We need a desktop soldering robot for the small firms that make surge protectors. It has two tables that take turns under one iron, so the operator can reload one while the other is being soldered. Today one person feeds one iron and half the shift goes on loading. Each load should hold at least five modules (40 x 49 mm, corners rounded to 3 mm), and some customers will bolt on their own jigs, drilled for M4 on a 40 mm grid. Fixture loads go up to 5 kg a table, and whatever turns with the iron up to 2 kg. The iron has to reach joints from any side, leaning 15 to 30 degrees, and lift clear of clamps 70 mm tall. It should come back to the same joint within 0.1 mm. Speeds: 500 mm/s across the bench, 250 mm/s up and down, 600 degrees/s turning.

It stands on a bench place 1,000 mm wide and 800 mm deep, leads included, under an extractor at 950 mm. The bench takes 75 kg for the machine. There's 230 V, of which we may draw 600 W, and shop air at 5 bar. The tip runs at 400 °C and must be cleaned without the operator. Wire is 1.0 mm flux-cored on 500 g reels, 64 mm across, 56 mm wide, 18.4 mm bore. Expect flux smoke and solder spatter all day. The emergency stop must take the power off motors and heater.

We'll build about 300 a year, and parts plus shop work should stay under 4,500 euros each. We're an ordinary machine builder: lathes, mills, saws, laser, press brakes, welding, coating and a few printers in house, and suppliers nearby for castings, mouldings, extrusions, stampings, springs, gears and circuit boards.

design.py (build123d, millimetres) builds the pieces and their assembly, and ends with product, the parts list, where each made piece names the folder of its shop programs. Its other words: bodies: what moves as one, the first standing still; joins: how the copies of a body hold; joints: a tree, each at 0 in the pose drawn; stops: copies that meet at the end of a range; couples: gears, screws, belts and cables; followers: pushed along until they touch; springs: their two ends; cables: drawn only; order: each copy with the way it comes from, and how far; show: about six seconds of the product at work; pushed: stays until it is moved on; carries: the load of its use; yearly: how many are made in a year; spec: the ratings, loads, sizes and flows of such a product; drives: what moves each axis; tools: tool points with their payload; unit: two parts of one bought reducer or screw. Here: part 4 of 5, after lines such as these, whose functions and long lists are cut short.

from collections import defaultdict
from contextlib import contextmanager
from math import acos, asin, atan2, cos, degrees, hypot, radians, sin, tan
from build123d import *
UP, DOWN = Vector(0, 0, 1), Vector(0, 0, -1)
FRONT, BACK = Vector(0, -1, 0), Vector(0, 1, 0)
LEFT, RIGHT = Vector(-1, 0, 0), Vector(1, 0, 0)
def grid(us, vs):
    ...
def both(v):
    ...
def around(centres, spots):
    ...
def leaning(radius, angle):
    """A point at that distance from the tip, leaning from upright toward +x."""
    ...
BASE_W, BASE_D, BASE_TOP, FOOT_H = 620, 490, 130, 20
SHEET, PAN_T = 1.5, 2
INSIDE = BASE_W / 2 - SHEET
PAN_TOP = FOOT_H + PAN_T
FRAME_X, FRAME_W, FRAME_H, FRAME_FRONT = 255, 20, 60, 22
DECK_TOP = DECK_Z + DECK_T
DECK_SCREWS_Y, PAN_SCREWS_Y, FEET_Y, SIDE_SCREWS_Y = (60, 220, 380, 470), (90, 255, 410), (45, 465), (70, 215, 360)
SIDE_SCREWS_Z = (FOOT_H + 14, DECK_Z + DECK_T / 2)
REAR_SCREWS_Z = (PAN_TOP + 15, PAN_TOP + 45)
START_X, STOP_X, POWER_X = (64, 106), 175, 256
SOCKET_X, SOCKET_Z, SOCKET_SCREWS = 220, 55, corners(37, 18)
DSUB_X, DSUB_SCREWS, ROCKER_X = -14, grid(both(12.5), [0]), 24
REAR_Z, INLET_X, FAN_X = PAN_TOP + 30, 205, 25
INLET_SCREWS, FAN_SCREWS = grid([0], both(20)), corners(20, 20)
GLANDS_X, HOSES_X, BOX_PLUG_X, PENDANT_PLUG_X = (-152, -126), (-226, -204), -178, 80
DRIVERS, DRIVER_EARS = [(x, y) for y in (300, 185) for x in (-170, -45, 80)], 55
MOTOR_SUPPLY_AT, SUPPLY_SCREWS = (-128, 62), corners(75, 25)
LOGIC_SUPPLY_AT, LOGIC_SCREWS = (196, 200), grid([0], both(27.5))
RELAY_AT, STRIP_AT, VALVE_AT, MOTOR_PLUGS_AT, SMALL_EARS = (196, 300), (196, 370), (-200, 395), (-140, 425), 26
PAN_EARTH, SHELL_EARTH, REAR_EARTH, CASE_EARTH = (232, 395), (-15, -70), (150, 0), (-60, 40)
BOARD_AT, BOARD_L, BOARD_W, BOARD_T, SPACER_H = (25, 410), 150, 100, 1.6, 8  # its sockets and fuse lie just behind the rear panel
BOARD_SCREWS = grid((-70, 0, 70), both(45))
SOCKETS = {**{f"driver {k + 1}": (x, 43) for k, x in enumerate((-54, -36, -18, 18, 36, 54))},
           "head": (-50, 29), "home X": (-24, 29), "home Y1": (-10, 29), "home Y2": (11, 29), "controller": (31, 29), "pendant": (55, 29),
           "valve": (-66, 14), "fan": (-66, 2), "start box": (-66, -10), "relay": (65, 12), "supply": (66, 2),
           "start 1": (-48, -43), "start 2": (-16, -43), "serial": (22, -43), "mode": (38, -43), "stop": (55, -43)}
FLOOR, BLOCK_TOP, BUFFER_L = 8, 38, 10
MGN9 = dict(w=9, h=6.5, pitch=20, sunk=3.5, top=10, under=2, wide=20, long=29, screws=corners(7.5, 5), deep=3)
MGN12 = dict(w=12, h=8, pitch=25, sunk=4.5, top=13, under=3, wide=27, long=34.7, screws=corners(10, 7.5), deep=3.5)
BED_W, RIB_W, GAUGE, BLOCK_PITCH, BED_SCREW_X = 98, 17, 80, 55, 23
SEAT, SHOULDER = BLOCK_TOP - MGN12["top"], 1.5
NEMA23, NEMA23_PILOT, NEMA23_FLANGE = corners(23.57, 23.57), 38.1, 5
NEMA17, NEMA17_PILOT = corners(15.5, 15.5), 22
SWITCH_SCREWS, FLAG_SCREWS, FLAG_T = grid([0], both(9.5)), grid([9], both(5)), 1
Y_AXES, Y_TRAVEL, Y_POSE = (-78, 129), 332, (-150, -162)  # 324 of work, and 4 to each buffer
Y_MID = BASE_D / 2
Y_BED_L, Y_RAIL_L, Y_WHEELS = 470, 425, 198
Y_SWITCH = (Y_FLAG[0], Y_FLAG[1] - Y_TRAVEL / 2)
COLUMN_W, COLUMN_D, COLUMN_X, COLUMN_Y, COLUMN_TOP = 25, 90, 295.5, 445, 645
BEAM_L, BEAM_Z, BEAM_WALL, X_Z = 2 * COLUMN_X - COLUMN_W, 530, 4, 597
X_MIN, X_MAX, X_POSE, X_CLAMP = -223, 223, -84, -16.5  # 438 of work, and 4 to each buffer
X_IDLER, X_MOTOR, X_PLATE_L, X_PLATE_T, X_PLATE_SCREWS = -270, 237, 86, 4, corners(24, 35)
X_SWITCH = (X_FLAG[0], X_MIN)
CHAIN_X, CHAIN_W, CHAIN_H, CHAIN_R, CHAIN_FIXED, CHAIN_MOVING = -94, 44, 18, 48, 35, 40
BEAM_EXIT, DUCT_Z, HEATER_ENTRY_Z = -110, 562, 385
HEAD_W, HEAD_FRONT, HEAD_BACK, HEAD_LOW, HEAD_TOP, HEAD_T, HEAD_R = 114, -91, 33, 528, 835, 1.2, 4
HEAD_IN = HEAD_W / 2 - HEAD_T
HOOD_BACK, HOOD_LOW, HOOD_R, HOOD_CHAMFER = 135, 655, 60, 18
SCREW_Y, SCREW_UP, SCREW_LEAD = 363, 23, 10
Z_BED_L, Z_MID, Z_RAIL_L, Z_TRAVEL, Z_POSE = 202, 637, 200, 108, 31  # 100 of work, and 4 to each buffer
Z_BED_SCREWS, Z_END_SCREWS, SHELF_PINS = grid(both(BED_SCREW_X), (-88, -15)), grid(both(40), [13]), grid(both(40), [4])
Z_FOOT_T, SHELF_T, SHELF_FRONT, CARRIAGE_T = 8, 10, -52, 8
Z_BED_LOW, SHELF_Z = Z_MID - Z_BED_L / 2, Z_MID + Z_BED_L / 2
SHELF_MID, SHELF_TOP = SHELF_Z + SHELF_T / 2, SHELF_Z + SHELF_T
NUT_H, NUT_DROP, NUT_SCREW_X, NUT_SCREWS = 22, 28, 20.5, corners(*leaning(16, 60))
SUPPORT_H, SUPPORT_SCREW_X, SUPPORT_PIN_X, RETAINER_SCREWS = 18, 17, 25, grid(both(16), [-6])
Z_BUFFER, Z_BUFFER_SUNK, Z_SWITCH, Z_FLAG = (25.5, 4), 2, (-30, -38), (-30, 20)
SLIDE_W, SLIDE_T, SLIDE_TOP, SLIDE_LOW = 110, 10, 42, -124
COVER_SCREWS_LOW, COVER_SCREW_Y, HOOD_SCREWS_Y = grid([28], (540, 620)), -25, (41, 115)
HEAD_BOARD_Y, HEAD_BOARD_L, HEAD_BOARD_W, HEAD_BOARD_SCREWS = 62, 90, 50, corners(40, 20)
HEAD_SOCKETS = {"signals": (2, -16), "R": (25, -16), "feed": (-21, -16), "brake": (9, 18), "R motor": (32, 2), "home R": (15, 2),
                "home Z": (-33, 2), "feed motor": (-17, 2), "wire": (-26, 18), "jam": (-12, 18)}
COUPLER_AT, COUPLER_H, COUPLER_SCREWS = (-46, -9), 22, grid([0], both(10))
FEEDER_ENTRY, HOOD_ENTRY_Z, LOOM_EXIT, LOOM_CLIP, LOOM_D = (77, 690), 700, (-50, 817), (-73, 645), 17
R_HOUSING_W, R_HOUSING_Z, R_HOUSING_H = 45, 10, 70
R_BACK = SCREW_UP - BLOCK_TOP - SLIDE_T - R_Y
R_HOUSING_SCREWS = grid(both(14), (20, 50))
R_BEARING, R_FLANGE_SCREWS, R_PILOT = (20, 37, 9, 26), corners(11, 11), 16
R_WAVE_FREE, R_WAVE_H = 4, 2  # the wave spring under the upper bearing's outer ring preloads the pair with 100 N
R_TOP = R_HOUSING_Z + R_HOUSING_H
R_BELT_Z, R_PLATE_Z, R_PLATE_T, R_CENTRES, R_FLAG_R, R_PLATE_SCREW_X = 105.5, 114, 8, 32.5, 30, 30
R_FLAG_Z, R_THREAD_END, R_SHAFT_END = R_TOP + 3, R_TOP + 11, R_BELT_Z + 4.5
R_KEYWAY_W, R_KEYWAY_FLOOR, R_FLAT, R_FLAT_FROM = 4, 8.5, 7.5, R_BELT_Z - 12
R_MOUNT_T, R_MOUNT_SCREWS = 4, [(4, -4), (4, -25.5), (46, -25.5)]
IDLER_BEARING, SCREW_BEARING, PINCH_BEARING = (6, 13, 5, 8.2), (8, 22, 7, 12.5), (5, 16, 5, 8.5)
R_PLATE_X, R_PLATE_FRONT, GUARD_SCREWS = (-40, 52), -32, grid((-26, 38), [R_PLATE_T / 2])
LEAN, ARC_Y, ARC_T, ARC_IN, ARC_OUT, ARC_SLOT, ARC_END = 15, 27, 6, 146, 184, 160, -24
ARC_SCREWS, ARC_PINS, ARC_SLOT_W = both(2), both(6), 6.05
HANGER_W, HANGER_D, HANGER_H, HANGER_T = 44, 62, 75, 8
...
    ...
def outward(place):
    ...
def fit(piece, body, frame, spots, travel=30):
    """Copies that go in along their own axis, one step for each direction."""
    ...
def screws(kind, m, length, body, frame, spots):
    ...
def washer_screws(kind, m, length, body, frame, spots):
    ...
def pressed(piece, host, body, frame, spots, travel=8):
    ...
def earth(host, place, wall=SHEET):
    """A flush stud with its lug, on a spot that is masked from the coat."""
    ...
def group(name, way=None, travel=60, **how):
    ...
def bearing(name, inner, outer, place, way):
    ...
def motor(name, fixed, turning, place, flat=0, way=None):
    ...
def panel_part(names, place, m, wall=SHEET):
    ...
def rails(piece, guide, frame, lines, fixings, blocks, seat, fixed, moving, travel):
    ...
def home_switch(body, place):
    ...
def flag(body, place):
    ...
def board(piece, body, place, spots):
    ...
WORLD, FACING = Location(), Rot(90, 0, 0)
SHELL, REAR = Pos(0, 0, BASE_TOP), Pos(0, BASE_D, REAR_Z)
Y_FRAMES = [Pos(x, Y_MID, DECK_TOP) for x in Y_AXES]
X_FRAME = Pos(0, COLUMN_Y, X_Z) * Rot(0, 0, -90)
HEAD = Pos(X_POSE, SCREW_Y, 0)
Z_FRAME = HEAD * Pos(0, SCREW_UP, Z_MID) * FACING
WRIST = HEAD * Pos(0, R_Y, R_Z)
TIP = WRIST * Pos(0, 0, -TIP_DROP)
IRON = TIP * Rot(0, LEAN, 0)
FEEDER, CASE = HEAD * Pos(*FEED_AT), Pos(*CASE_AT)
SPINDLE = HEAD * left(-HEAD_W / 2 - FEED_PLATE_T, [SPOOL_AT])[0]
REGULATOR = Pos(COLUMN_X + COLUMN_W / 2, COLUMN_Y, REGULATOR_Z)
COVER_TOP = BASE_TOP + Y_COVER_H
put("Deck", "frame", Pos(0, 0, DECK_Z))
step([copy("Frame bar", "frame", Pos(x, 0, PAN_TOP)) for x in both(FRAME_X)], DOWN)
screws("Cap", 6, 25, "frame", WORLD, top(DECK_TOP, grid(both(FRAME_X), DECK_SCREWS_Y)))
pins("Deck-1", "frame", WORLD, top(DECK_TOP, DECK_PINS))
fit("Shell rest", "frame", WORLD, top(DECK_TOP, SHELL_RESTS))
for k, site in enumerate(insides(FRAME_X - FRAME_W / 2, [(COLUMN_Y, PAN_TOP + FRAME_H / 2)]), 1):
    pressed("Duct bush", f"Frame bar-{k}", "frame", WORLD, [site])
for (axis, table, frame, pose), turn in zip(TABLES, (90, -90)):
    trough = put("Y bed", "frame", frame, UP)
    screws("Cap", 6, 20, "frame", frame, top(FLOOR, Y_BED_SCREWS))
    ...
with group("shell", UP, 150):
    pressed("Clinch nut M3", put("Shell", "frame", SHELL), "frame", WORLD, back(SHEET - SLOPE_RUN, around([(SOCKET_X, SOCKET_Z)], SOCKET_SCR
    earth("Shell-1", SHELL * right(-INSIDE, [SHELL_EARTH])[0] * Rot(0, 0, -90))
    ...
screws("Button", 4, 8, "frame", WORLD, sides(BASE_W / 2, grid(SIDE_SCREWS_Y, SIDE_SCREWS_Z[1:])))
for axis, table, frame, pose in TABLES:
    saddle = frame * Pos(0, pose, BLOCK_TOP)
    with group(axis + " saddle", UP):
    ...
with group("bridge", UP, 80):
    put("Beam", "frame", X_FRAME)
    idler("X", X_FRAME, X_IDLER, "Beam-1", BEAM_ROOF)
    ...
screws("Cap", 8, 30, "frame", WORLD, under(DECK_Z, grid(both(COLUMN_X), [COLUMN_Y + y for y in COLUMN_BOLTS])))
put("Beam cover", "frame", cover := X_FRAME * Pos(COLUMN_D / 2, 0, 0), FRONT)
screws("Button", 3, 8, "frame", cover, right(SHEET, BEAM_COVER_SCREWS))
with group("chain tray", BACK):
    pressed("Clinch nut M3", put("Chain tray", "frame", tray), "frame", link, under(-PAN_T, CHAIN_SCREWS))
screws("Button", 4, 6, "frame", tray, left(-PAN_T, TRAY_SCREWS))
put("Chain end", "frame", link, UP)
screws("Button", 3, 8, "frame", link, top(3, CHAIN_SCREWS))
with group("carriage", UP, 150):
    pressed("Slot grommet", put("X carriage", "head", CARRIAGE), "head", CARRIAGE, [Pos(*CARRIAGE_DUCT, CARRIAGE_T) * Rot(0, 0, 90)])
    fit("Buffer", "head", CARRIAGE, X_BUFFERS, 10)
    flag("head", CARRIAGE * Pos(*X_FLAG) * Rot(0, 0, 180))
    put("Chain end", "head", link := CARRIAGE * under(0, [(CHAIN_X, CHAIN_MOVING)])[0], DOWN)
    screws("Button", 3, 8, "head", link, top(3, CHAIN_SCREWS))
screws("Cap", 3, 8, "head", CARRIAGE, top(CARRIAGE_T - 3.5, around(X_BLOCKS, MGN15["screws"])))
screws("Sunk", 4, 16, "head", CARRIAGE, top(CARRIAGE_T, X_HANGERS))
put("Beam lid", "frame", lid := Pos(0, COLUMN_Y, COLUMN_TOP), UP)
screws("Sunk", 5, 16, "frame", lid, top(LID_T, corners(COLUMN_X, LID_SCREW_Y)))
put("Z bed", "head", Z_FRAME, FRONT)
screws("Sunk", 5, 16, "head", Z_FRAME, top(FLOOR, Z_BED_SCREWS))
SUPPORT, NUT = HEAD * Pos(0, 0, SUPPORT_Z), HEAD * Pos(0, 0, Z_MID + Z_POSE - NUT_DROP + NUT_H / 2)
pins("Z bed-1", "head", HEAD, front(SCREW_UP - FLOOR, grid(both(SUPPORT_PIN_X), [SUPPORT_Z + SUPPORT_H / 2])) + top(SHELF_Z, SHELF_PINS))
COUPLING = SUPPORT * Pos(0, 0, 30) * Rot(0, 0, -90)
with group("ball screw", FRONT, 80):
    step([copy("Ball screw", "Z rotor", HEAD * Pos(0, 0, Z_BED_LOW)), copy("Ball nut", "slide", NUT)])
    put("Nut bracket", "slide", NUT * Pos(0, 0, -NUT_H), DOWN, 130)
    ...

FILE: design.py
screws("Cap", 5, 16, "head", SUPPORT, back(SCREW_UP, grid(both(SUPPORT_SCREW_X), [SUPPORT_H / 2])))
rails("Z rail", MGN12, Z_FRAME, grid(both(GAUGE / 2), [0]), Z_RAIL_SCREWS, around([(0, Z_POSE)], BLOCKS), SEAT, "head", "slide", 150)
foot = HEAD * Pos(0, 0, Z_BED_LOW - Z_FOOT_T)
with group("Z foot", DOWN):
    put("Z foot", "head", foot)
    fit("Buffer", "head", foot, top(Z_FOOT_T - Z_BUFFER_SUNK, [Z_BUFFER]))
screws("Sunk", 5, 16, "head", foot, under(0, Z_END_SCREWS))
SHELF = HEAD * Pos(0, 0, SHELF_Z)
with group("shelf", UP):
    put("Head shelf", "head", SHELF)
    motor("Z motor", "head", "Z rotor", SHELF * Pos(0, 0, SHELF_T) * Rot(0, 180, 0), -90, UP)
    screws("Cap", 4, 12, "head", SHELF, top(SHELF_T + NEMA23_FLANGE, NEMA23))
    home_switch("head", SHELF * under(0, [Z_SWITCH])[0])
    put("Iron coupler", "head", COUPLER := SHELF * Pos(*COUPLER_AT, SHELF_T), UP)
    screws("Cap", 3, 10, "head", COUPLER, top(3, COUPLER_SCREWS))
    pressed("Lead bush", "Head shelf-1", "head", SHELF, top(SHELF_T, [Z_SWITCH]))
screws("Cap", 5, 20, "head", SHELF, top(SHELF_T, Z_END_SCREWS))
screws("Set", 3, 5, "Z rotor", COUPLING, right(8.5, [(0, 20.5)]))
fit("Board spacer", "head", site := SHELF * Pos(0, HEAD_BOARD_Y, SHELF_T), top(0, HEAD_BOARD_SCREWS))
board("Head board", "head", site, HEAD_BOARD_SCREWS)

# R, built on the slide
SLIDE = Z_FRAME * Pos(0, Z_POSE, BLOCK_TOP)
R_MOTOR = WRIST * Pos(R_CENTRES, 0, R_PLATE_Z + R_PLATE_T + R_MOUNT_T) * Rot(180, 0, 0)
with group("slide", FRONT, 80):
    put("Z slide", "slide", SLIDE)
    with group("R spindle", FRONT):
        housing = put("R housing", "slide", WRIST * Pos(0, 0, R_HOUSING_Z))
        with group("R shaft", DOWN, 120):
            shaft = put("R shaft", "wrist", WRIST)
            lower = bearing("R bearing", "wrist", "slide", WRIST * Pos(0, 0, R_HOUSING_Z), UP)
            put("R sleeve", "wrist", WRIST * Pos(0, 0, R_HOUSING_Z + R_BEARING[2]), UP, 100)
        # The locknut is tightened before the retaining compound cures, so the outer rings set under the spring's preload.
        put("R wave spring", "slide", WRIST * Pos(0, 0, R_TOP - R_BEARING[2] - R_WAVE_H), UP)
        upper = bearing("R bearing", "wrist", "slide", WRIST * Pos(0, 0, R_TOP - R_BEARING[2]), UP)
        joins += [[lower[0], shaft, "press"], [lower[1], housing, "glue"], [upper[1], housing, "glue"]]
        put("R spacer", "wrist", WRIST * Pos(0, 0, R_TOP), UP)
        put("R stop ring", "R stop", WRIST * Pos(0, 0, R_TOP), UP)
        # The flag is in its switch at both ends of R. Homing turns toward +180 and 12 degrees on: only there does the stop keep the flag in the switch.
        for piece, z, turn in (("R flag", R_FLAG_Z, 180), ("R locknut", R_FLAG_Z + FLAG_T, 0), ("R shaft pulley", R_BELT_Z, -90)):
            put(piece, "wrist", WRIST * Pos(0, 0, z) * Rot(0, 0, turn), UP)
        screws("Set", 3, 5, "wrist", places["R shaft pulley"][0], hub_screws(7, R_FLAT + 5, 13))
    screws("Cap", 5, 12, "slide", WRIST, back(R_BACK + SLIDE_T - 5.2, around([(0, R_HOUSING_Z)], R_HOUSING_SCREWS)))
    with group("R motor plate", path=[[0, 0, 12], [0, -80, 0]]):
        put("R motor plate", "slide", WRIST * Pos(0, 0, R_PLATE_Z))
        home_switch("slide", WRIST * under(R_PLATE_Z, [(-R_FLAG_R, 0)])[0])
        pressed("Lead bush", "R motor plate-1", "slide", WRIST, top(R_PLATE_Z + R_PLATE_T, [(-R_FLAG_R, 0)]))
    screws("Cap", 4, 12, "slide", WRIST, back(R_BACK + SLIDE_T - 5, grid(both(R_PLATE_SCREW_X), [R_PLATE_Z + R_PLATE_T / 2])))
screws("Cap", 3, 10, "slide", SLIDE, top(SLIDE_T - 3, around(BLOCKS, MGN12["screws"])))
screws("Cap", 5, 12, "slide", SLIDE, top(SLIDE_T - 6, grid(both(NUT_SCREW_X), [-NUT_DROP])))
flag("slide", SLIDE * Pos(*Z_FLAG, SLIDE_T) * Rot(180, 0, 0))
mount = WRIST * Pos(0, 0, R_PLATE_Z + R_PLATE_T)
with group("R motor", path=[[0, 0, 30], [0, -80, 0]]):
    motor("Small motor", "slide", "R rotor", R_MOTOR * Rot(0, 0, 90), -90)
    put("R motor mount", "slide", mount, DOWN)
    screws("Sunk", 3, 8, "slide", R_MOTOR, top(R_MOUNT_T, NEMA17))
    put("R motor pulley", "R rotor", pulley := WRIST * Pos(R_CENTRES, 0, R_BELT_Z) * Rot(180, 0, 0), DOWN)
    screws("Set", 3, 5, "R rotor", pulley, hub_screws(7, 7, 7.5))
washer_screws("Cap", 3, 12, "slide", mount, top(R_MOUNT_T, R_MOUNT_SCREWS))
# The R belt is endless and toothed, and is slipped over the pulleys while the motor is loose
put("R belt", "slide", WRIST * Pos(0, 0, R_BELT_Z) * Rot(0, 0, -90), in_place="wound")
put("Belt guard", "slide", guard := WRIST * Pos(0, R_PLATE_FRONT, R_PLATE_Z), FRONT, 80)
screws("Button", 3, 6, "slide", guard, front(-FLAG_T, GUARD_SCREWS))

# Iron and wire arm
with group("hanger", DOWN):
    pressed("Arc pin", put("Hanger", "wrist", WRIST), "wrist", TIP, front(HANGER_BACK, [leaning(ARC_SLOT, a) for a in ARC_PINS]), 12)
screws("Cap", 4, 16, "wrist", WRIST, under(-HANGER_T, R_FLANGE_SCREWS))
ALONG, HOLDER = outward(IRON), IRON * Pos(0, 0, HOLDER_AT)


def on_arm(point, y):
    return TIP * Pos(point[0], y, point[1])


POST = on_arm(POST_AT, 0) * FACING * Rot(0, 0, -POST_LEAN)
NEEDLE_POST = on_arm(NEEDLE_GRIP, 0) * FACING * Rot(0, 0, -NEEDLE_LEAN) * Rot(0, 180, 0)
ARM = on_arm(POST_AT, HOLDER_BACK) * FACING * Rot(0, 0, -90 - ARM_LEAN)
CROSS = on_arm(NEEDLE_GRIP, LINK_T - HOLDER_BACK) * FACING * Rot(0, 0, LINK_FALL)
STUD = on_arm(ELBOW, HOLDER_BACK - STUD_L) * FACING * Rot(0, 0, LINK_FALL)
PIPE, NEEDLE = TIP * Rot(0, POST_LEAN, 0) * Pos(0, 0, PIPE_FROM), TIP * Rot(0, NEEDLE_LEAN, 0)
PIPE_INLET = PIPE * Pos(0, 0, PIPE_L) * THROTTLE_PORT * Pos(0, 0, THROTTLE_PORT_L)
with group("holder", FRONT, 100):
    put("Arc plate", "wrist", TIP * Pos(0, ARC_Y + ARC_T, 0) * FACING)
    put("Iron rail", "wrist", rail := IRON * Pos(0, ARC_Y, IRON_RAIL_AT) * FACING, FRONT)
    screws("Cap", 3, 8, "wrist", rail, top(MGN9["h"] - MGN9["sunk"], rail_holes(MGN9, IRON_RAIL_L)))
    for x, y in IRON_BLOCKS:
        put("Guide block 9", "iron", rail * Pos(x, y - FLOAT / 2, 0), ALONG, 80)
    put("Iron saddle", "iron", HOLDER, FRONT)
    screws("Cap", 3, 6, "iron", HOLDER, front(HOLDER_BACK - HOLDER_FLOOR, IRON_BLOCK_SCREWS))
    fit("Iron spring", "wrist", HOLDER, top(HOLDER_L - SPRING_SUNK, SPRINGS))
    for piece, w, way in zip(("Iron stop", "Spring bridge"), IRON_STOPS, (-ALONG, ALONG)):
        put(piece, "wrist", stop := IRON * Pos(0, 0, w), way)
        screws("Sunk", 3, 12, "wrist", stop, back(ARC_Y + ARC_T, IRON_STOP_SCREWS))
    fit("Thin nut M6", "wrist", stop, top(SPRING_BRIDGE_T, SPRINGS))
    fit(knob(6, PRELOAD_SCREW_L), "wrist", stop, top(SPRING_SEAT + PRELOAD_SCREW_L, SPRINGS))
    with group("arm post", -Plane(IRON).x_dir, 30):
        with group("blow pipe"):
            post = put("Swivel post", "iron", POST)
            pipe = put("Blow pipe", "iron", PIPE, outward(PIPE), PIPE_L)
            joins += [[*fit(piece, "iron", PIPE, end, 12), pipe, "solder"] for piece, end in (("Air throttle", top(PIPE_L)), ("Blow jet", under(0)))]
            fit(knob(4, 10), "iron", POST, top(PIPE_D / 2 + 10), 12)
        joins.append([put("Arm link", "iron", ARM, BACK), post, "clamp"])
        screws("Cap", 4, ARM_W, "iron", ARM, eye_screws(ARM_L, ARM_W)[:1])
        put("Arm bracket", "iron", IRON * Pos(0, HOLDER_BACK + ARM_BRACKET_T, 0) * FACING, BACK)
        screws("Sunk", 4, 12, "iron", POST, under(-HOLDER_BACK - ARM_BRACKET_T))
    screws("Cap", 3, 20, "iron", HOLDER, front(2.5, WING_SCREWS))
washer_screws("Cap", 5, 14, "wrist", TIP, front(ARC_Y, [leaning(ARC_SLOT, a) for a in ARC_SCREWS]))
step([copy("Iron", "iron", IRON), copy("Iron tip", "iron", IRON), copy("Iron collar", "iron", IRON * Pos(0, 0, COLLAR_AT))], FRONT)
put("Iron cap", "iron", HOLDER, FRONT)
fit(knob(4, 20), "iron", HOLDER, front(-CAP_T, grid([-CAP_SCREW_X], CAP_SCREWS_Z)))
put("Heat guard", "iron", guard := HOLDER * Pos(0, -CAP_T, 0) * FACING, FRONT)
screws("Cap", 4, 30, "iron", guard, top(HEAT_GUARD_T, grid([CAP_SCREW_X], CAP_SCREWS_Z)))
fit("Boot plug", "iron", IRON * IRON_BOOT, top(IRON_BOOT_L), 10)
with group("wire arm", FRONT):
    stud = put("Elbow stud", "iron", STUD)
    link = put("Cross link", "iron", CROSS, FRONT)
    joins += [[link, stud, "clamp"], [link, put("Swivel post", "iron", NEEDLE_POST, BACK), "clamp"], ["Arm link-1", stud, "clamp"]]
    fit(knob(4, LINK_W), "iron", CROSS, eye_screws(LINK_L, LINK_W))
    put("Setting bracket", "iron", STUD, FRONT)
    washer_screws("Cap", 4, 10, "iron", STUD, top(SETTER_T))
    fit(knob(3, 8), "iron", STUD, front(-LINK_W / 2 - 8, [SETTER_SCREW]), 12)
    put("Feed needle", "iron", NEEDLE, outward(NEEDLE))
    fit(knob(4, 10), "iron", NEEDLE_POST, top(NEEDLE_D / 2 + 10), 12)
    fit("Tube fitting", "iron", NEEDLE, top(NEEDLE_L), 10)
screws("Cap", 4, ARM_W, "iron", ARM, eye_screws(ARM_L, ARM_W)[1:])

# Head covers and feeder
with group("head cover", FRONT, 160):
    put("Head cover", "head", HEAD * Pos(0, HEAD_FRONT, HEAD_LOW))
    joins.append([*fit("Loom grommet", "head", HEAD, left(-HEAD_W / 2, [LOOM_EXIT])), "Head cover-1", "snap"])
    fit("Loom clip", "head", HEAD, left(-HEAD_W / 2, [LOOM_CLIP]))
    screws("Button", 3, 8, "head", HEAD, right(-HEAD_IN, [LOOM_CLIP]))
screws("Button", 3, 8, "head", HEAD, sides(HEAD_W / 2, COVER_SCREWS_LOW + [(COVER_SCREW_Y, SHELF_MID)]))
put("Hood", "head", HEAD * Pos(0, HOOD_BACK, HOOD_LOW), UP, 200)
joins += [[grommet, "Hood-1", "snap"] for grommet in fit("Loom grommet", "head", HEAD, back(HOOD_BACK, [(0, HOOD_ENTRY_Z)]) + left(-HEAD_W / 2, [FEEDER_ENTRY]))]
screws("Button", 3, 8, "head", HEAD, right(HEAD_W / 2, grid(HOOD_SCREWS_Y, [SHELF_MID])))
LEVER, GUIDE = FEEDER * Pos(0, -FEED_WALL, 0) * FACING, FEEDER * Pos(WIRE_X, WIRE_Y, FEED_Z[1] - FEED_WALL)
PINCH, PIVOT = LEVER * Pos(PINCH_X, 0), LEVER * Pos(LEVER_X, PIVOT_Z)
with group("feeder", LEFT, 100):
    pressed("Lead bush", put("Feeder body", "head", FEEDER), "head", FEEDER, back(0, SENSOR_LEADS))
    with group("feed motor", BACK):
        motor("Small motor", "head", "feed roller", FEEDER * FACING * Rot(0, 0, 180), 180)
        put("Feed roller", "feed roller", roller := FEEDER * Pos(0, WIRE_Y + 4, 0) * FACING, FRONT)
        screws("Set", 3, 4, "feed roller", roller, right(6, [(0, 11)]))
    screws("Cap", 3, 10, "head", FEEDER, front(-FEED_WALL, NEMA17))
    with group("pinch lever", FRONT):
        put("Pinch block", "pinch lever", LEVER)
        pressed("Release pin", "Pinch block-1", "pinch lever", LEVER, under(LEVER_T, [(LEVER_X, RELEASE_Z)]), 12)
        bearing("Pinch bearing", "pinch lever", "pinch roller", PINCH * Pos(0, 0, 5.5), FRONT)
        screws("Cap", 5, 10, "pinch lever", PINCH, top(5.5 + PINCH_BEARING[2]))
        fit("Pinch spring", "head", FEEDER, left(FEED_X[0] + FEED_WALL + PINCH_SPRING_L, [(PINCH_SPRING_Y, PINCH_SPRING_Z)]))
    fit("Pivot screw", "head", PIVOT, top(0))
    screws("Button", 4, 16, "head", FEEDER, left(FEED_X[0], [(PINCH_SPRING_Y, PINCH_SPRING_Z)]))  # guides the spring
    for site in front(-FEED_WALL, grid([WIRE_X], WIRE_SENSORS_Z)):
        fit("Wire sensor", "head", FEEDER, [site])
        screws("Cap", 3, 8, "head", FEEDER * site, top(3, WIRE_SENSOR_SCREWS))
    fit("Tube fitting", "head", FEEDER, under(FEED_Z[0], [(WIRE_X, WIRE_Y)]))
    put("Wire guide", "head", GUIDE, UP)
    screws("Set", 3, 10, "head", FEEDER, back(WIRE_Y + TUBE_D / 2 + 10, [GUIDE_SCREW]))
    lid = FEEDER * Pos(0, -FEED_D, 0) * FACING
    with group("feeder lid", FRONT):
        put("Feeder lid", "head", lid)
        joins.append([put("Feeder pane", "head", lid * Pos(FEED_MID[0], WINDOW_Z, -2), BACK), "Feeder lid-1", "glue"])
    screws("Button", 3, 8, "head", lid, top(SHEET, FEED_LID_SCREWS))
    put("Feeder plate", "head", HEAD * right(-HEAD_W / 2 - FEED_PLATE_T, [(0, SHELF_MID)])[0], RIGHT)
    screws("Sunk", 4, 10, "head", FEEDER, right(FEED_X[1] + FEED_PLATE_T, FEED_SIDE_SCREWS))
    put("Spool spindle", "head", SPINDLE, LEFT)
    screws("Sunk", 5, 16, "head", SPINDLE, under(-FEED_PLATE_T))
screws("Cap", 3, 16, "head", HEAD, left(-HEAD_W / 2 - FEED_PLATE_T, grid(HOOD_SCREWS_Y, [SHELF_MID])))
fit("Spool", "spool", SPINDLE, top(SPOOL_SEAT), 80)
for piece, z in (("Drag washer", -DRAG_T), ("Spool collar", 0), ("Thumb screw", SHEET)):
    fit(piece, "head", SPINDLE, top(SPINDLE_L + z))

# Electrics. The pan is wired on the bench; every lead that leaves it is plugged in through the open rear.
with group("pan", DOWN, 120):
    pan = put("Pan", "frame", Pos(0, 0, FOOT_H))
    pressed("Clinch nut M4", pan, "frame", WORLD, under(FOOT_H, EAR_SCREWS) + insides(INSIDE - PAN_T, grid(SIDE_SCREWS_Y, SIDE_SCREWS_Z[:1])))
    joins += [[put("Standoff", "frame", site, DOWN, 12), pan, "press"] for site in top(FOOT_H, around([BOARD_AT], BOARD_SCREWS))]
    earth(pan, Pos(*PAN_EARTH, PAN_TOP), PAN_T)
    fit("Driver", "frame", WORLD, top(PAN_TOP, DRIVERS))
    for piece, site in (("Motor supply", MOTOR_SUPPLY_AT), ("Logic supply", LOGIC_SUPPLY_AT), ("Stop relay", RELAY_AT), ("Terminal strip", STRIP_AT),
                        ("Motor plugs", MOTOR_PLUGS_AT), ("Air valve", VALVE_AT)):
        put(piece, "frame", Pos(*site, PAN_TOP), UP)
    screws("Button", 4, 8, "frame", WORLD, top(PAN_TOP + 3, EAR_SCREWS))
    screws("Button", 4, 6, "frame", WORLD, under(FOOT_H, around([MOTOR_SUPPLY_AT], SUPPLY_SCREWS)))
    screws("Button", 3, 6, "frame", WORLD, under(FOOT_H, around([LOGIC_SUPPLY_AT], LOGIC_SCREWS)))
    board("Motion board", "frame", Pos(*BOARD_AT, PAN_TOP), BOARD_SCREWS)
screws("Cap", 5, 12, "frame", WORLD, under(FOOT_H, grid(both(FRAME_X), PAN_SCREWS_Y)))
screws("Button", 4, 6, "frame", WORLD, sides(BASE_W / 2, grid(SIDE_SCREWS_Y, SIDE_SCREWS_Z[:1])))
step([copy("Foot", "frame", site) for site in top(PAN_TOP, grid(both(FRAME_X), FEET_Y))], DOWN)
with group("rear panel", BACK, 80):
    pressed("Clinch nut M3", put("Rear panel", "frame", REAR), "frame", REAR, front(0, around([(INLET_X, 0)], INLET_SCREWS)))
    earth("Rear panel-1", REAR * front(0, [REAR_EARTH])[0] * Rot(0, 0, 90))
    put("Fan", "frame", REAR * front(0, [(FAN_X, 0)])[0], FRONT)
    screws("Button", 4, 25, "frame", REAR, back(SHEET, around([(FAN_X, 0)], FAN_SCREWS)))
    fit("Lock nut M4", "frame", REAR, front(-15, around([(FAN_X, 0)], FAN_SCREWS)))
    put("Mains inlet", "frame", inlet := REAR * back(SHEET, [(INLET_X, 0)])[0], BACK)
    screws("Button", 3, 6, "frame", inlet, top(3, INLET_SCREWS))
    for piece, x in (*grid(["Gland"], GLANDS_X), ("Start box plug", BOX_PLUG_X), ("Pendant plug", PENDANT_PLUG_X)):
        panel_part([piece], REAR * back(SHEET, [(x, 0)])[0], 12)
    joins += [[grommet, "Rear panel-1", "snap"] for grommet in fit("Hose grommet", "frame", REAR, back(SHEET, grid(HOSES_X, [0])))]
screws("Button", 4, 8, "frame", WORLD, back(BASE_D + SHEET, grid(both(FRAME_X), REAR_SCREWS_Z)))

# Controller, regulator, cleaner, start box and pendant
joins.append([*fit("Slot grommet", "frame", WORLD, left(-COLUMN_X - COLUMN_W / 2, [(COLUMN_Y, HEATER_ENTRY_Z)])), "Left column-1", "press"])
with group("controller", LEFT):
    put("Controller bar", "frame", Pos(-COLUMN_X - (COLUMN_W + CASE_BAR_T) / 2, CASE_BAR_Y, CASE_BAR_Z))
    with group("controller case", LEFT):
        case = put("Controller case", "frame", CASE)
        pressed("Clinch nut M3", case, "frame", CASE, back(SHEET, around([THERMOSTAT_AT], THERMOSTAT_SCREWS) + around([DISPLAY_AT], DISPLAY_SCREWS)))
        earth(case, CASE * Pos(*CASE_EARTH, SHEET - CASE_H / 2))
    wall = CASE_AT[0] + CASE_W / 2 - SHEET
    put("Controller strap", "frame", left(wall, [(CASE_BAR_Y, CASE_BOLTS_Z[1])])[0], BACK, CASE_D)
    screws("Cap", 5, 16, "frame", WORLD, left(wall - STRAP_T, grid([CASE_BAR_Y], CASE_BOLTS_Z)))
    for piece, site, fixings in (("Thermostat", THERMOSTAT_AT, THERMOSTAT_SCREWS), ("Display", DISPLAY_AT, DISPLAY_SCREWS)):
        put(piece, "frame", module := CASE * front(0, [site])[0], FRONT, 80)
        screws("Button", 3, 6, "frame", module, top(3, fixings))
    joins.append([*fit("Keypad", "frame", CASE, front(0, [KEYPAD_AT])), "Controller case-1", "glue"])
    joins.append([*fit("Rocker switch", "frame", CASE, front(0, [HEAT_SWITCH_AT])), "Controller case-1", "snap"])
    panel_part(["Alarm lamp"], CASE * front(0, [ALARM_AT])[0], 12)
    for piece, site in zip(("Iron plug", "Sensor plug", "Gland", "Gland"), under(-CASE_H / 2, CASE_PLUGS + CASE_GLANDS)):
        panel_part([piece], CASE * site, 12)
    joins += [[put("Case foot", "frame", CASE * site, DOWN, 10), case, "glue"] for site in top(-CASE_H / 2, CASE_FEET)]
    with group("controller back", BACK):
        pressed("Clinch nut M3", put("Controller back", "frame", CASE * Pos(0, CASE_D, 0)), "frame", CASE, insides(CASE_W / 2 - 2 * SHEET, CASE_BACK_SCREWS))
        put("Heater supply", "frame", supply := CASE * front(CASE_D - SHEET)[0] * Rot(0, 0, -90), FRONT)
        screws("Button", 4, 6, "frame", supply, under(-SHEET, SUPPLY_SCREWS))
    screws("Button", 3, 5, "frame", CASE, sides(CASE_W / 2, CASE_BACK_SCREWS))
screws("Sunk", 5, 35, "frame", WORLD, right(-BEAM_L / 2, grid([CASE_BAR_Y], BAR_BOLTS_Z)))
put("Regulator bracket", "frame", REGULATOR, RIGHT)
screws("Button", 4, 10, "frame", REGULATOR, right(BRACKET_T, BRACKET_SCREWS))
step([copy(piece, "frame", REGULATOR * Pos(REGULATOR_OUT, 0, 0)) for piece in ("Regulator", "Regulator knob", "Regulator bowl")], DOWN)
fit("Panel nut M30", "frame", REGULATOR, top(BRACKET_T, [(REGULATOR_OUT, 0)]), 60)
DROSS = Pos(*DROSS_AT, COVER_TOP)
for site in reversed(top(-2.5, DROSS_SCREWS)):
    put("T nut", "frame", DROSS * site, FRONT, SLOT_BED_L)
with group("dross box", UP):
    box = put("Dross box", "frame", DROSS)
    # TIG tacks along the lid's flanges and the raised wall
    joins.append([put("Dross lid", "frame", DROSS * Pos(0, 0, (DROSS_LOW + DROSS_HIGH) / 2) * Rot(DROSS_SLOPE, 0, 0), UP), box, "weld"])
heads = screws("Button", 4, 8, "frame", DROSS, top(FLAG_T, DROSS_SCREWS))
fit("Air nozzle", "frame", DROSS, left(-DROSS_W / 2, [NOZZLE_AT]), NOZZLE_IN + 10)
fit("Thin nut M8", "frame", DROSS, right(FLAG_T - DROSS_W / 2, [NOZZLE_AT]), NOZZLE_IN + 5)
catcher = put("Dross tray", "frame", DROSS * Pos(0, 0, DROSS_TRAY_Z), path=[[0, 0, DROSS_LIP], [0, -DROSS_L - 10, 0]])
joins += [[catcher, head, "rests"] for head in heads]
NOZZLE_INLET = places["Air nozzle"][0] * NOZZLE_PORT * Pos(0, 0, NOZZLE_PORT_L)
BOX_WAY = (2 * FRONT + 3 * UP).normalized()
BOX, HAND = Pos(*START_BOX_AT, COVER_TOP), Pos(*PENDANT_AT, COVER_TOP) * Rot(0, 0, PENDANT_TURN)
step([copy(piece, "start box", BOX) for piece in ("Start box", "Start box lid", "Start box button")], BOX_WAY)
step([copy(piece, "pendant", HAND) for piece in ("Pendant", "Pendant face", "Pendant screen")] + [copy("Pendant boot", "pendant", HAND * PENDANT_BOOT)], UP)

# ---- Cables and hoses
CHAIN_Y, CHAIN_HIGH, CHAIN_TURN = COLUMN_Y - CHAIN_X, X_Z + BLOCK_TOP - CHAIN_H / 2, 200
CHAIN_LOW = CHAIN_HIGH - 2 * CHAIN_R
cables = []


def cable(d, *way, finish="black rubber", r=0):
    """Laid through the corners, with bends of radius r, or the chain's in its bend; a body's name holds for the corners after it."""
    body, points = "frame", []
    for item in way:
        if isinstance(item, str):
            body = item
        else:
            points.append((body, Vector(item)))
    legs = [b - a for (_, a), (_, b) in zip(points, points[1:])]
    radii = [CHAIN_R if abs(corner.X - CHAIN_TURN) < 0.01 and corner.Z > CHAIN_LOW - 1 else max(r, 3.3 * d) for _, corner in points[1:]]
    wanted = [0, *(radius * tan(radians(a.get_angle(b) / 2)) for radius, a, b in zip(radii, legs, legs[1:])), 0]
    shares = [min(1, (leg.length - 0.5) / (a + b + 1e-9)) for leg, a, b in zip(legs, wanted, wanted[1:])]
    through = [[*points[0], legs[0].normalized()]]
    for k, (body, corner) in enumerate(points[1:-1]):
        reach, before, after = wanted[k + 1] * min(shares[k:k + 2]), legs[k].normalized(), legs[k + 1].normalized()
        through += [[body, corner - before * reach, before], [body, corner + after * reach, after]][:2 if reach > 0.2 else 1]
    cables.append({"d": d, "finish": finish, "through": through + [[*points[-1], legs[-1].normalized()]]})


def lane(way, offset):
    """The corners of a cable that runs beside a way, starting so far off it."""
    points = [Vector(p) for p in way if not isinstance(p, str)]
    legs = [(b - a).normalized() for a, b in zip(points, points[1:])]
    offset, beside = Vector(offset), []
    for point, before, after in zip(points, legs[:1] + legs, legs + legs[-1:]):
        offset -= before * offset.dot(before + after) / before.dot(before + after)
        beside.append(point + offset)
    return [p if isinstance(p, str) else beside.pop(0) for p in way]


def spot(frame, *point):
    return (frame * Pos(*point)).position


def from_board(socket, height, clear=0):
    """Up from a socket of the motion board, and from between the Y motors forward to y = clear."""
    x, y = around([BOARD_AT], [SOCKETS[socket]])[0]
    return [(x, y, PAN_TOP + SPACER_H + BOARD_T), (x, y, height)] + [(x, clear, height)] * bool(clear)


def to_head_board(socket, height):
    x, y = around([(X_POSE, SCREW_Y + HEAD_BOARD_Y)], [HEAD_SOCKETS[socket]])[0]
    return [(x, y, height), (x, y, SHELF_TOP + SPACER_H + BOARD_T)]


def from_driver(k, across, height):
    x, y = DRIVERS[k]
    return [(x + across, y + 33, PAN_TOP + 26), (x + across, y + 33, height)]

def from_lug(k):
    return [spot(places["Earth lug"][k], 0, y, 2.4) for y in (16, 26)]


def to_button(x, depth, lead=12):
    return [spot(SHELL * on_slope(x), 0, 0, -depth - more) for more in (lead, 0)]


def coil(x, y, turns):
    """Spare length that lies on the bench."""
    return [(x + u, y + v, 4 + 1.5 * k) for k, (u, v) in enumerate(leaning(75, -45 + 90 * k) for k in range(4 * turns))]


RED, GREY, AIR, EARTH = "#b02030 rubber", "grey rubber", "#2a9db0 plastic", "#8aa020 rubber"

# Mains, earth and the supply rails
cable(6, (INLET_X, 446.5, REAR_Z), (INLET_X, 425, REAR_Z), (INLET_X, 400, 32), (INLET_X, 381, 32))
cable(2.5, (222, 446.5, 44), (222, 436, 44), *from_lug(1)[::-1], finish=EARTH)
cable(2.5, *from_lug(0), (-241, 11, 60), (-241, 128, 60), (-232, 243, 38), (140, 243, 38), (140, 346, 36), (196, 346, 36), (196, 359, 36), finish=EARTH)
cable(2.5, *from_lug(2), (118, 482, 28), (170, 478, 28), (170, 425, 32), (194, 410, 32), (194, 381, 32), finish=EARTH)
cable(2.5, *from_lug(3), spot(CASE, -50, 85, -100), spot(CASE, -50, 100.5, -100), finish=EARTH)
cable(5, (212, 370, 40), (212, 370, 70), (236, 330, 70), (236, 110, 70), (222, 50, 30), (222, 12, 30), (POWER_X, 12, 34), *to_button(POWER_X, 32, 20))
cable(5, (188, 370, 40), (188, 370, 74), (230, 260, 74), (230, 232, 74), (230, 232, 40))
cable(6, (182, 359, 29), (182, 316, 29))
cable(6, (176, 290, 34), (147, 290, 34), (147, 104, 30), (-20.5, 104, 30))
cable(6, (176, 310, 34), (150, 310, 34), (150, 349, 27), (-100, 349, 27), (-140, 365, REAR_Z), (-166, 400, REAR_Z), (-166, 440, REAR_Z), (-152, 465, REAR_Z), (-152, 540, REAR_Z),
      (-165, 580, 20), (-355, 580, 20), (-355, 442, REAR_Z), (-355, 442, 185), (-402, 428, 185), (-402, 430, 140), (-402, 480.5, 140))
cable(5, spot(CASE, HEAT_SWITCH_AT[0], 17.1, HEAT_SWITCH_AT[1]), (-445, 425, 175), (-425, 450, 140), (-425, 480.5, 140))
for row in (0, 3):
    cable(4, (-27, 70 - 4 * row, 40), (-27, 70 - 4 * row, 68), *from_driver(row + 2, 18, 68)[::-1], finish=RED)
    for k in (row + 2, row + 1):
        cable(4, *from_driver(k, 12, 64), *from_driver(k - 1, 18, 64)[::-1], finish=RED)
cable(4, (230, 170, 40), (230, 170, 62), *from_board("supply", 62, 380)[::-1], finish=RED)

# The motion board's lines in the base
for k in range(6):
    cable(4, *from_board(f"driver {k + 1}", 63 + 3 * k, 390), *from_driver(k, -29, 63 + 3 * k)[::-1], finish=GREY)
for socket, x, depth in (("start 1", START_X[0], 34), ("start 2", START_X[1], 34), ("stop", STOP_X, 38)):
    cable(4, *from_board(socket, 74), *to_button(x, depth), finish=GREY)
cable(4, *from_board("serial", 62), (SOCKET_X + DSUB_X, 60, 62), (SOCKET_X + DSUB_X, 0, SOCKET_Z), (SOCKET_X + DSUB_X, -40, SOCKET_Z), finish=GREY)
cable(4, *from_board("mode", 66), (225, 10, 62), (SOCKET_X + ROCKER_X, -15, SOCKET_Z), (SOCKET_X + ROCKER_X, -34.4, SOCKET_Z), finish=GREY)
cable(4, *from_board("relay", 68, 385), (208, 292, 68), (208, 292, 52), finish=GREY)
cable(4, *from_board("fan", REAR_Z), (FAN_X, 420, REAR_Z), (FAN_X, 475, REAR_Z), finish=GREY)
cable(4, *from_board("valve", 66, 395), (-190, 395, 66), finish=GREY)
for k, (x, side) in enumerate(zip(Y_AXES, both(1))):
    cable(3, *from_board(f"home Y{k + 1}", 70), spot(Y_FRAMES[k], *Y_SWITCH, 70 - DECK_TOP), spot(Y_FRAMES[k], *Y_SWITCH, FLOOR), finish=GREY)
    cable(5, *from_driver(k + 1, 36, 72), (x + 49 * side, 372, 72), (x + 49 * side, 405, 45), *[(x + out * side, Y_MID + Y_WHEELS, 45) for out in (49, 31.5)])
cable(6, *from_board("controller", 76, 385), (-114, 385, 76), (-114, 430, 70), (-126, 460, REAR_Z), (-126, 552, REAR_Z), (-140, 592, 20), (-387, 592, 20),
      (-387, 442, REAR_Z), (-387, 442, 215), (-425, 440, 258), (-425, 400, 258))
cable(5, (-455, 480.5, 140), (-455, 458, 140), (-455, 460, 308), (-455, 440, 308), finish=RED)
cable(4, *[spot(CASE, ALARM_AT[0], y, ALARM_AT[1]) for y in (20, 45)], spot(CASE, 16.5, 45, ALARM_AT[1]), finish=GREY)
cable(4, (-470, 400, 262), (-470, 418, 262), (-450, 420, 278), (-450, 420, 295.5), finish=GREY)
cable(1, *[spot(CASE, x, y, KEYPAD_AT[1]) for x, y in ((KEYPAD_AT[0], 0), (KEYPAD_AT[0], 12), (2.5, 12))], finish=GREY)
for x, y in CASE_PLUGS:
    cable(4, spot(CASE, x, y, 10 - CASE_H / 2), spot(CASE, x, y, -90), spot(CASE, x, 40, -40), spot(CASE, x - 12, 40, 30), spot(CASE, x - 12, 40, 55.5), finish=RED)

# Up the columns to X and the head
PLUGS = {}
for name, d, k, x in (("Z", 6, 0, -15), ("R", 5, 3, -7), ("feed", 5, 4, 0), ("X", 5, 5, 7)):
    x, y = MOTOR_PLUGS_AT[0] + x, MOTOR_PLUGS_AT[1]
    cable(d, *from_driver(k, 36, 72), (x, 365, 72), (x, 392, 31), (x, y - 11, 31))
    PLUGS[name] = [(x, y, PAN_TOP + 18), (x, y, 64)]
cable(5, *PLUGS["X"], (-120, 378, 64), (168, 378, 66), (222, 410, 62), (226, COLUMN_Y - 4, REAR_Z), (COLUMN_X, COLUMN_Y, REAR_Z), (COLUMN_X + 4, COLUMN_Y, DUCT_Z),
      (272, COLUMN_Y, DUCT_Z), (274, 481, DUCT_Z), (175, 480, DUCT_Z), (175, COLUMN_Y, 547), (X_MOTOR - 31.5, COLUMN_Y, 547))
# Seven lines cross to the head: in a round bundle through column, beam and hood, and side by side in the chain, which bends them on 8 diameters or more.
LINES = {"signals": 5, "Z": 6, "air": 4, "R": 5, "feed": 5, "heater": 6, "thermocouple": 4}
BUNDLE = dict(zip(LINES, [(0, 0), *(leaning(5.5, turn) for turn in range(-30, 330, 60))]))
RISER = [(-205, COLUMN_Y, REAR_Z), (-COLUMN_X, COLUMN_Y, REAR_Z), (-COLUMN_X, COLUMN_Y, 200)]
BRIDGE = [(-COLUMN_X, COLUMN_Y, 440), (-COLUMN_X, COLUMN_Y, DUCT_Z), (BEAM_EXIT, COLUMN_Y, DUCT_Z), (BEAM_EXIT, 496, DUCT_Z)]
CHAIN = [(CHAIN_TURN, CHAIN_Y, CHAIN_LOW), (CHAIN_TURN, CHAIN_Y, CHAIN_HIGH), "head"]
IN_CHAIN = [(BEAM_EXIT, CHAIN_Y, DUCT_Z), (-55, CHAIN_Y, DUCT_Z), (-10, CHAIN_Y, CHAIN_LOW), *CHAIN, (X_POSE, CHAIN_Y, CHAIN_HIGH)]
IN_HOOD = [(X_POSE, CHAIN_Y, HOOD_ENTRY_Z), (X_POSE, 465, HOOD_ENTRY_Z), (X_POSE, 465, 752)]


def rising(name):
    across, along = BUNDLE[name]
    return lane(RISER, (0, along, across))


def crossing(name):
    """From the left column to the top of the head's shelf."""
    (across, along), before = BUNDLE[name], list(LINES.values())[:list(LINES).index(name)]
    side = sum(d + 0.6 for d in before) + LINES[name] / 2 + 2.7 - CHAIN_W / 2
    return lane(BRIDGE, (across, along, 0)) + lane(IN_CHAIN, (0, side, 0)) + lane(IN_HOOD, (across, 0, along))


cable(3, *from_board("home X", 78, 372), (-232, 372, 78), (-228, COLUMN_Y - 6, REAR_Z + 2), *lane(RISER, (0, -6, 0))[1:], (-COLUMN_X, COLUMN_Y - 5, DUCT_Z + 10), (X_MIN - 15, COLUMN_Y - 5, DUCT_Z + 10),
      (X_MIN - 15, 503, DUCT_Z + 10), (X_MIN, COLUMN_Y - X_SWITCH[0], 588), spot(X_FRAME, *X_SWITCH, FLOOR), finish=GREY)
cable(LINES["Z"], *PLUGS["Z"], *rising("Z"), *crossing("Z"), (X_POSE, 465, 792), (X_POSE, 394.5, 792))
for name, start in (("R", PLUGS["R"]), ("feed", PLUGS["feed"]), ("signals", [*from_board("head", 72, 400), (-165, 404, 72), (-175, 440, 60)])):
    cable(LINES[name], *start, *rising(name), *crossing(name), (X_POSE, 465, 805), *to_head_board(name, 805))
# The iron's two leads end in the coupler on the shelf; from there a loom of their own runs to the plug on the iron.
LOOM = [(-124, 313, 817), (-166, 313, 817), (-178, 285, 800), (-186, 288, 740), (-181, 290, 670), (-181, 290, 620), (-163, 288, 517), (-150, 285, 420)]
LOOM_END = Plane(LOOM[-1], z_dir=Vector(LOOM[-2]) - Vector(LOOM[-1])).location
OVER_CASE = [(-396, 360, 42), (-392, 362, 310), (-380, 368, 378), (-366, 415, 392)], [(-380, 358, 42), (-378, 362, 240), (-356, 366, 325), (-342, 374, 384)]
BOW = [(-160, 278, 795), (-141, 264, 739), (-123, 264, 703), (-116, 264, 678), (-116, 264, 652), (-122, 264, 627), (-138, 264, 591)]  # the thermocouple's lead hangs outside the wrap
IRON_TAIL = [(-147, 284, 372), "iron", (-126, 236, 372), (-118, 240, 456), spot(IRON * IRON_BOOT, 0, 0, 62), spot(IRON * IRON_BOOT, 0, 0, IRON_BOOT_L + BOOT_PLUG_L)]
DROPS = lane(LOOM + IRON_TAIL, (0, 0, 3.4)), lane(LOOM[:2] + BOW + LOOM[6:] + IRON_TAIL, (0, -3, -2))
for (x, y), name, side, rise, drop in zip(around([CASE_AT[:2]], CASE_PLUGS), ("heater", "thermocouple"), (2.6, -3), OVER_CASE, DROPS):
    rear, fore = (spot(COUPLER, side + 1.5, end, COUPLER_H) for end in (3.2, -3.2))
    cable(LINES[name], (x, y, 73), (x, y, 42), *rise, (-340, COLUMN_Y + side, 378), (-COLUMN_X + 2, COLUMN_Y + side, 375),
          *crossing(name), (X_POSE - 10, 465, 800), rear + UP * 30, rear)
    cable(LINES[name], "head", fore, fore + UP * 47, *drop)
cable(LOOM_D, "head", (-173, 297, 810), *LOOM[2:], r=200)
cable(LOOM_D + 2, "head", spot(LOOM_END, 0, 0, 88), spot(LOOM_END, 0, 0, 84), finish="#d8d6cc plastic")
cable(LOOM_D + 5, "head", spot(LOOM_END, 0, 0, 6), spot(LOOM_END, 0, 0, -22))
for side in (0, *both((CHAIN_W - CHAIN_H) / 2)):
    cable(CHAIN_H, *lane([(CHAIN_FIXED + 12, CHAIN_Y, CHAIN_LOW), *CHAIN, (X_POSE + CHAIN_MOVING + 12, CHAIN_Y, CHAIN_HIGH)], (0, side, 0)), finish=BLACK)

# In the head. The R leads lie in an S, which Z's stroke draws out.
cable(4, "head", (X_POSE + 10, 388, 815), (X_POSE + 14, 410, 815), *to_head_board("brake", 815), finish=GREY)
cable(3, "head", spot(SHELF, *Z_SWITCH, 0), spot(SHELF, *Z_SWITCH, 26), (-118, 332, 784), (-118, 390, 784), *to_head_board("home Z", 784), finish=GREY)
for d, start, socket, x, y in ((4, [spot(R_MOTOR, -24, 0, -41), spot(R_MOTOR, -36, 0, -41)], "R motor", -38, 282),
                               (3, [spot(WRIST, -R_FLAG_R, 0, R_PLATE_Z), spot(WRIST, -R_FLAG_R, 0, R_PLATE_Z + 30)], "home R", -47, 290)):
    cable(d, "slide", *start, (-126, y, 645), (-126, y, 720), (-88, y, 720), "head", (-88, y, 682), (x, y, 682), (x, y, 790), (x, 385, 790), *to_head_board(socket, 790))
for d, start, socket, side in ((4, [spot(FEEDER, 0, 41, -24), spot(FEEDER, 0, 41, -55)], "feed motor", 0),
                               (2.5, [spot(FEEDER, -12, -12, 33), spot(FEEDER, -32, -12, 30), spot(FEEDER, -32, 20, 30), spot(FEEDER, -32, 40, -50)], "wire", 3),
                               (2.5, [spot(FEEDER, -5, -12, -33), spot(FEEDER, 10, -12, -32), spot(FEEDER, 10, 20, -32), spot(FEEDER, 8, 40, -56)], "jam", -3)):
    cable(d, "head", *start, (-170, 440 + side, 690), (-110, 440 + side, 690), (-108 + side, 462, 725), (-108 + side, 462, 785), *to_head_board(socket, 785), finish=GREY)

# Solder wire and its tube, whose loop gives the length for Z's stroke and R's half turn. The tube runs through both fittings, from the jam sensor to the needle's bore.
cable(WIRE_D, "head", spot(SPINDLE, 6, -24.8, 34.5), spot(GUIDE, 0, 0, GUIDE_RISE + GUIDE_R * tan(radians(GUIDE_BEND / 2))), spot(FEEDER, WIRE_X, WIRE_Y, TUBE_TOP - 8), finish="steel", r=GUIDE_R)
cable(TUBE_D, "head", spot(FEEDER, WIRE_X, WIRE_Y, TUBE_TOP), (-180.5, 326, 450), (-214, 386, 450), (-210, 388, 520), (-172, 328, 520), (-170, 326, 420),
      "iron", spot(NEEDLE, 0, 0, 128), spot(NEEDLE, 0, 0, NEEDLE_L - NEEDLE_PORT_L), finish="dark grey plastic", r=45)

# Air: regulator, valve, and from there to the cleaner's nozzle and the blow pipe
cable(6, spot(REGULATOR, REGULATOR_OUT, 32, -26), (345, 510, 232), (322, 515, 160), (300, 565, 30), (-226, 565, 30), (-226, 520, REAR_Z), (-226, 470, REAR_Z), (-214, 440, 40), (-214, 420, REAR_Z), (-214, 406, REAR_Z), finish=AIR)
cable(4, (-186, 406, REAR_Z), (-186, 440, REAR_Z), (-204, 470, REAR_Z), (-204, 520, REAR_Z), (-274, 520, 134), (-274, 400, 134), (-274, 388, 245),
      (-284, 345, 274), spot(NOZZLE_INLET, 0, 0, 42), NOZZLE_INLET.position, finish=AIR, r=25)
cable(LINES["air"], (-200, 406, REAR_Z), *rising("air"), *crossing("air"), (X_POSE - 10, 465, 795), (-122, 390, 815), *lane(LOOM, (0, 3, -2)),
      (-135, 300, 345), "iron", (-172, 308, 345), spot(PIPE_INLET, 0, 0, 22), PIPE_INLET.position, finish=AIR)

# Pendant and start box plug into the rear panel; their leads are 1.5 m long and reach round the base to the operator.
cable(5, *from_board("pendant", REAR_Z), (PENDANT_PLUG_X, BASE_D - 8.5, REAR_Z))
cable(4, *from_board("start box", 60), (BOX_PLUG_X, 405, 60), (BOX_PLUG_X, 460, REAR_Z), (BOX_PLUG_X, BASE_D - 8.5, REAR_Z), finish=GREY)
for finish, shift in ((RED, 0), ("black rubber", 4)):
    x = PENDANT_PLUG_X + shift - 2
    cable(3.5, (x, BASE_D + 43.5, REAR_Z), (x, 560, REAR_Z), *coil(x + 53, 590 + shift, 1), (34, 545 + shift, 60), "pendant", (34 - shift, 520, 140), (34 - shift, 300, 140),
          (40 - shift, 285, 174), (100 + 2 * shift, 272, 174), (195 - 2 * shift, 270, 180), (190, 205 + 2 * shift, 194), (125 + 2 * shift, 200, 192), (125, 245 - 2 * shift, 192),
          (210 - 2 * shift, 240, 188), (205, 180 + 2 * shift, 186), (85 + 2 * shift, 185 - 2 * shift, 186), (75 + 2 * shift, 225, 186), (70, 292 + shift, 168), (26 - shift, 310, 165),
          (24 - shift, 350, 136), (12 - shift, 440, 140), spot(HAND * PENDANT_BOOT, shift - 2, 0, PENDANT_BOOT_L + 20), spot(HAND * PENDANT_BOOT, shift - 2, 0, PENDANT_BOOT_L), finish=finish, r=25)
cable(4, (BOX_PLUG_X, BASE_D + 43.5, REAR_Z), (BOX_PLUG_X, 610, REAR_Z), *coil(-50, 590, 3), (-170, 520, 150), "start box", (-185, 400, 162), (-185, 330, 168), (-185, 304, 168), r=40)


def copies(piece):
    maker, *sizes = makers[piece]
    shape = maker(*sizes)
    return [place * shape for place in places[piece]]


if __name__ == "__main__":
    assembly = Compound(children=[
        *copies("Shell"),  # Shell
        *copies("Rear panel"),  # Rear panel
        *copies("Beam cover"),  # Beam cover
        *copies("Beam guard"),  # Beam guard
        *copies("Chain tray"),  # Chain tray
        *copies("Head cover"),  # Head cover
        *copies("Hood"),  # Hood
        *copies("Feeder lid"),  # Feeder lid
        *copies("Controller case"),  # Controller case
        *copies("Controller back"),  # Controller back
        *copies("Y cover"),  # Y cover
        *copies("Feeder body"),  # Feeder body
        *copies("Pan"),  # Pan
        *copies("Belt plate"),  # Belt plate
        *copies("Bearing retainer"),  # Bearing retainer
        *copies("R spacer"),  # R spacer
        *copies("Spool collar"),  # Spool collar
        *copies("Controller strap"),  # Controller strap
        *copies("X motor plate"),  # X motor plate
        *copies("Socket plate"),  # Socket plate

        *copies("Regulator bracket"),  # Regulator bracket
        *copies("Flag"),  # Flag
        *copies("R flag"),  # R flag
        *copies("R stop ring"),  # R stop ring
        *copies("Belt guard"),  # Belt guard
        *copies("Heat guard"),  # Heat guard
        *copies("Wire guide"),  # Wire guide
        *copies("Dross box"),  # Dross box
        *copies("Dross tray"),  # Dross tray
        *copies("Dross lid"),  # Dross lid
        *copies("Y bed"),  # Y bed
        *copies("Z bed"),  # Z bed
        *copies("Left column"),  # Left column
        *copies("Right column"),  # Right column
        *copies("Beam"),  # Beam
        *copies("X carriage"),  # X carriage
        *copies("Slot bed"),  # Slot bed
        *copies("Hanger"),  # Hanger
        *copies("Frame bar"),  # Frame bar
        *copies("Deck"),  # Deck
        *copies("Belt block"),  # Belt block
        *copies("Cover bridge"),  # Cover bridge
        *copies("Saddle"),  # Saddle
        *copies("Table"),  # Table
        *copies("Beam lid"),  # Beam lid
        *copies("Z foot"),  # Z foot
        *copies("Screw support"),  # Screw support
        *copies("Nut bracket"),  # Nut bracket
        *copies("Head shelf"),  # Head shelf
        *copies("Z slide"),  # Z slide
        *copies("R housing"),  # R housing
        *copies("R motor plate"),  # R motor plate
        *copies("R motor mount"),  # R motor mount
        *copies("Arc plate"),  # Arc plate
        *copies("Iron saddle"),  # Iron saddle
        *copies("Iron cap"),  # Iron cap
        *copies("Iron stop"),  # Iron stop
        *copies("Spring bridge"),  # Spring bridge
        *copies("Arm bracket"),  # Arm bracket
        *copies("Feeder plate"),  # Feeder plate
        *copies("Pinch block"),  # Pinch block
        *copies("Spool spindle"),  # Spool spindle
        *copies("Controller bar"),  # Controller bar
        *copies("Fixture"),  # Fixture
        *copies("Idler pin"),  # Idler pin
        *copies("Idler spacer"),  # Idler spacer
        *copies("Screw spacer"),  # Screw spacer
        *copies("R sleeve"),  # R sleeve
        *copies("Feed roller"),  # Feed roller
        *copies("Arm link"),  # Arm link
        *copies("Cross link"),  # Cross link
        *copies("Elbow stud"),  # Elbow stud
        *copies("Setting bracket"),  # Setting bracket
        *copies("R shaft"),  # R shaft
        *copies("Swivel post"),  # Swivel post
        *copies("Blow pipe"),  # Blow pipe
        *copies("Iron spring"),  # Iron spring
        *copies("Pinch spring"),  # Pinch spring
        *copies("Feeder pane"),  # Feeder pane
        *copies("Motion board"),  # Motion board
        *copies("Head board"),  # Head board
        *copies("Guide block 9"),  # Guide block 9
        *copies("Guide block 12"),  # Guide block 12
        *copies("Guide block 15"),  # Guide block 15
        *copies("Y rail"),  # Y rail
        *copies("X rail"),  # X rail
        *copies("Z rail"),  # Z rail
        *copies("Iron rail"),  # Iron rail
        *copies("Axis motor stator"),  # Axis motor stator
        *copies("Axis motor rotor"),  # Axis motor rotor
        *copies("Z motor stator"),  # Z motor stator
        *copies("Z motor rotor"),  # Z motor rotor
        *copies("Small motor stator"),  # Small motor stator
        *copies("Small motor rotor"),  # Small motor rotor
        *copies("Idler bearing inner ring"),  # Idler bearing inner ring
        *copies("Idler bearing outer ring"),  # Idler bearing outer ring
        *copies("Pinch bearing inner ring"),  # Pinch bearing inner ring
        *copies("Pinch bearing outer ring"),  # Pinch bearing outer ring
        *copies("Screw bearing inner ring"),  # Screw bearing inner ring
        *copies("Screw bearing outer ring"),  # Screw bearing outer ring
        *copies("R bearing inner ring"),  # R bearing inner ring
        *copies("R bearing outer ring"),  # R bearing outer ring
        *copies("R wave spring"),  # R wave spring
        *copies("Axis pulley"),  # Axis pulley
        *copies("R motor pulley"),  # R motor pulley
        *copies("R shaft pulley"),  # R shaft pulley
        *copies("Idler"),  # Idler
        *copies("Y belt"),  # Y belt
        *copies("X belt"),  # X belt
        *copies("R belt"),  # R belt
        *copies("Ball screw"),  # Ball screw
        *copies("Ball nut"),  # Ball nut
        *copies("Coupling"),  # Coupling
        *copies("Thin nut M8"),  # Thin nut M8
        *copies("Thin nut M6"),  # Thin nut M6
        *copies("Nut M4"),  # Nut M4
        *copies("Lock nut M4"),  # Lock nut M4
        *copies("Lock nut M6"),  # Lock nut M6
        *copies("Washer M3"),  # Washer M3
        *copies("Washer M4"),  # Washer M4
        *copies("Washer M5"),  # Washer M5
        *copies("Washer M6"),  # Washer M6
        *copies("Clinch nut M3"),  # Clinch nut M3
        *copies("Clinch nut M4"),  # Clinch nut M4
        *copies("Standoff"),  # Standoff
        *copies("Earth stud"),  # Earth stud
        *copies("Shell rest"),  # Shell rest
        *copies("R locknut"),  # R locknut
        *copies("Panel nut M12"),  # Panel nut M12
        *copies("Panel nut M22"),  # Panel nut M22
        *copies("Panel nut M30"),  # Panel nut M30
        *copies("Thumb screw"),  # Thumb screw
        *copies("Knob M3x8"),  # Knob M3x8
        *copies("Knob M4x10"),  # Knob M4x10
        *copies("Knob M4x14"),  # Knob M4x14
        *copies("Knob M4x20"),  # Knob M4x20
        *copies("Knob M6x16"),  # Knob M6x16
        *copies("T nut"),  # T nut
        *copies("Dowel"),  # Dowel
        *copies("Locating pin"),  # Locating pin
        *copies("Arc pin"),  # Arc pin
        *copies("Release pin"),  # Release pin
        *copies("Pivot screw"),  # Pivot screw
        *copies("Drag washer"),  # Drag washer
        *copies("Case foot"),  # Case foot
        *copies("Idler clip"),  # Idler clip
        *copies("Board spacer"),  # Board spacer
        *copies("Foot"),  # Foot
        *copies("Buffer"),  # Buffer
        *copies("Hose grommet"),  # Hose grommet
        *copies("Loom grommet"),  # Loom grommet
        *copies("Lead bush"),  # Lead bush
        *copies("Duct bush"),  # Duct bush
        *copies("Slot grommet"),  # Slot grommet
        *copies("Lock washer"),  # Lock washer
        *copies("Earth lug"),  # Earth lug
        *copies("Gland"),  # Gland
        *copies("Loom clip"),  # Loom clip
        *copies("Home switch"),  # Home switch
        *copies("Chain end"),  # Chain end
        *copies("Iron"),  # Iron
        *copies("Iron tip"),  # Iron tip
        *copies("Iron collar"),  # Iron collar
        *copies("Boot plug"),  # Boot plug
        *copies("Iron coupler"),  # Iron coupler
        *copies("Feed needle"),  # Feed needle
        *copies("Tube fitting"),  # Tube fitting
        *copies("Air throttle"),  # Air throttle
        *copies("Blow jet"),  # Blow jet
        *copies("Air nozzle"),  # Air nozzle
        *copies("Wire sensor"),  # Wire sensor
        *copies("Spool"),  # Spool
        *copies("Start button"),  # Start button
        *copies("Stop button"),  # Stop button
        *copies("Power button"),  # Power button
        *copies("Start cap"),  # Start cap
        *copies("Rocker switch"),  # Rocker switch
        *copies("Serial socket"),  # Serial socket
        *copies("Mains inlet"),  # Mains inlet
        *copies("Fan"),  # Fan
        *copies("Motor supply"),  # Motor supply
        *copies("Heater supply"),  # Heater supply
        *copies("Logic supply"),  # Logic supply
        *copies("Driver"),  # Driver
        *copies("Stop relay"),  # Stop relay
        *copies("Terminal strip"),  # Terminal strip
        *copies("Motor plugs"),  # Motor plugs
        *copies("Air valve"),  # Air valve
        *copies("Thermostat"),  # Thermostat
        *copies("Display"),  # Display
        *copies("Keypad"),  # Keypad
        *copies("Alarm lamp"),  # Alarm lamp
        *copies("Iron plug"),  # Iron plug
        *copies("Sensor plug"),  # Sensor plug
        *copies("Pendant plug"),  # Pendant plug
        *copies("Start box plug"),  # Start box plug
        *copies("Regulator"),  # Regulator
        *copies("Regulator knob"),  # Regulator knob
        *copies("Regulator bowl"),  # Regulator bowl
        *copies("Start box"),  # Start box
        *copies("Start box lid"),  # Start box lid
        *copies("Start box button"),  # Start box button
        *copies("Pendant"),  # Pendant
        *copies("Pendant boot"),  # Pendant boot
        *copies("Pendant face"),  # Pendant face
        *copies("Pendant screen"),  # Pendant screen
        *copies("Cap screw M6x25"),  # Cap screw M6x25
        *copies("Cap screw M6x20"),  # Cap screw M6x20
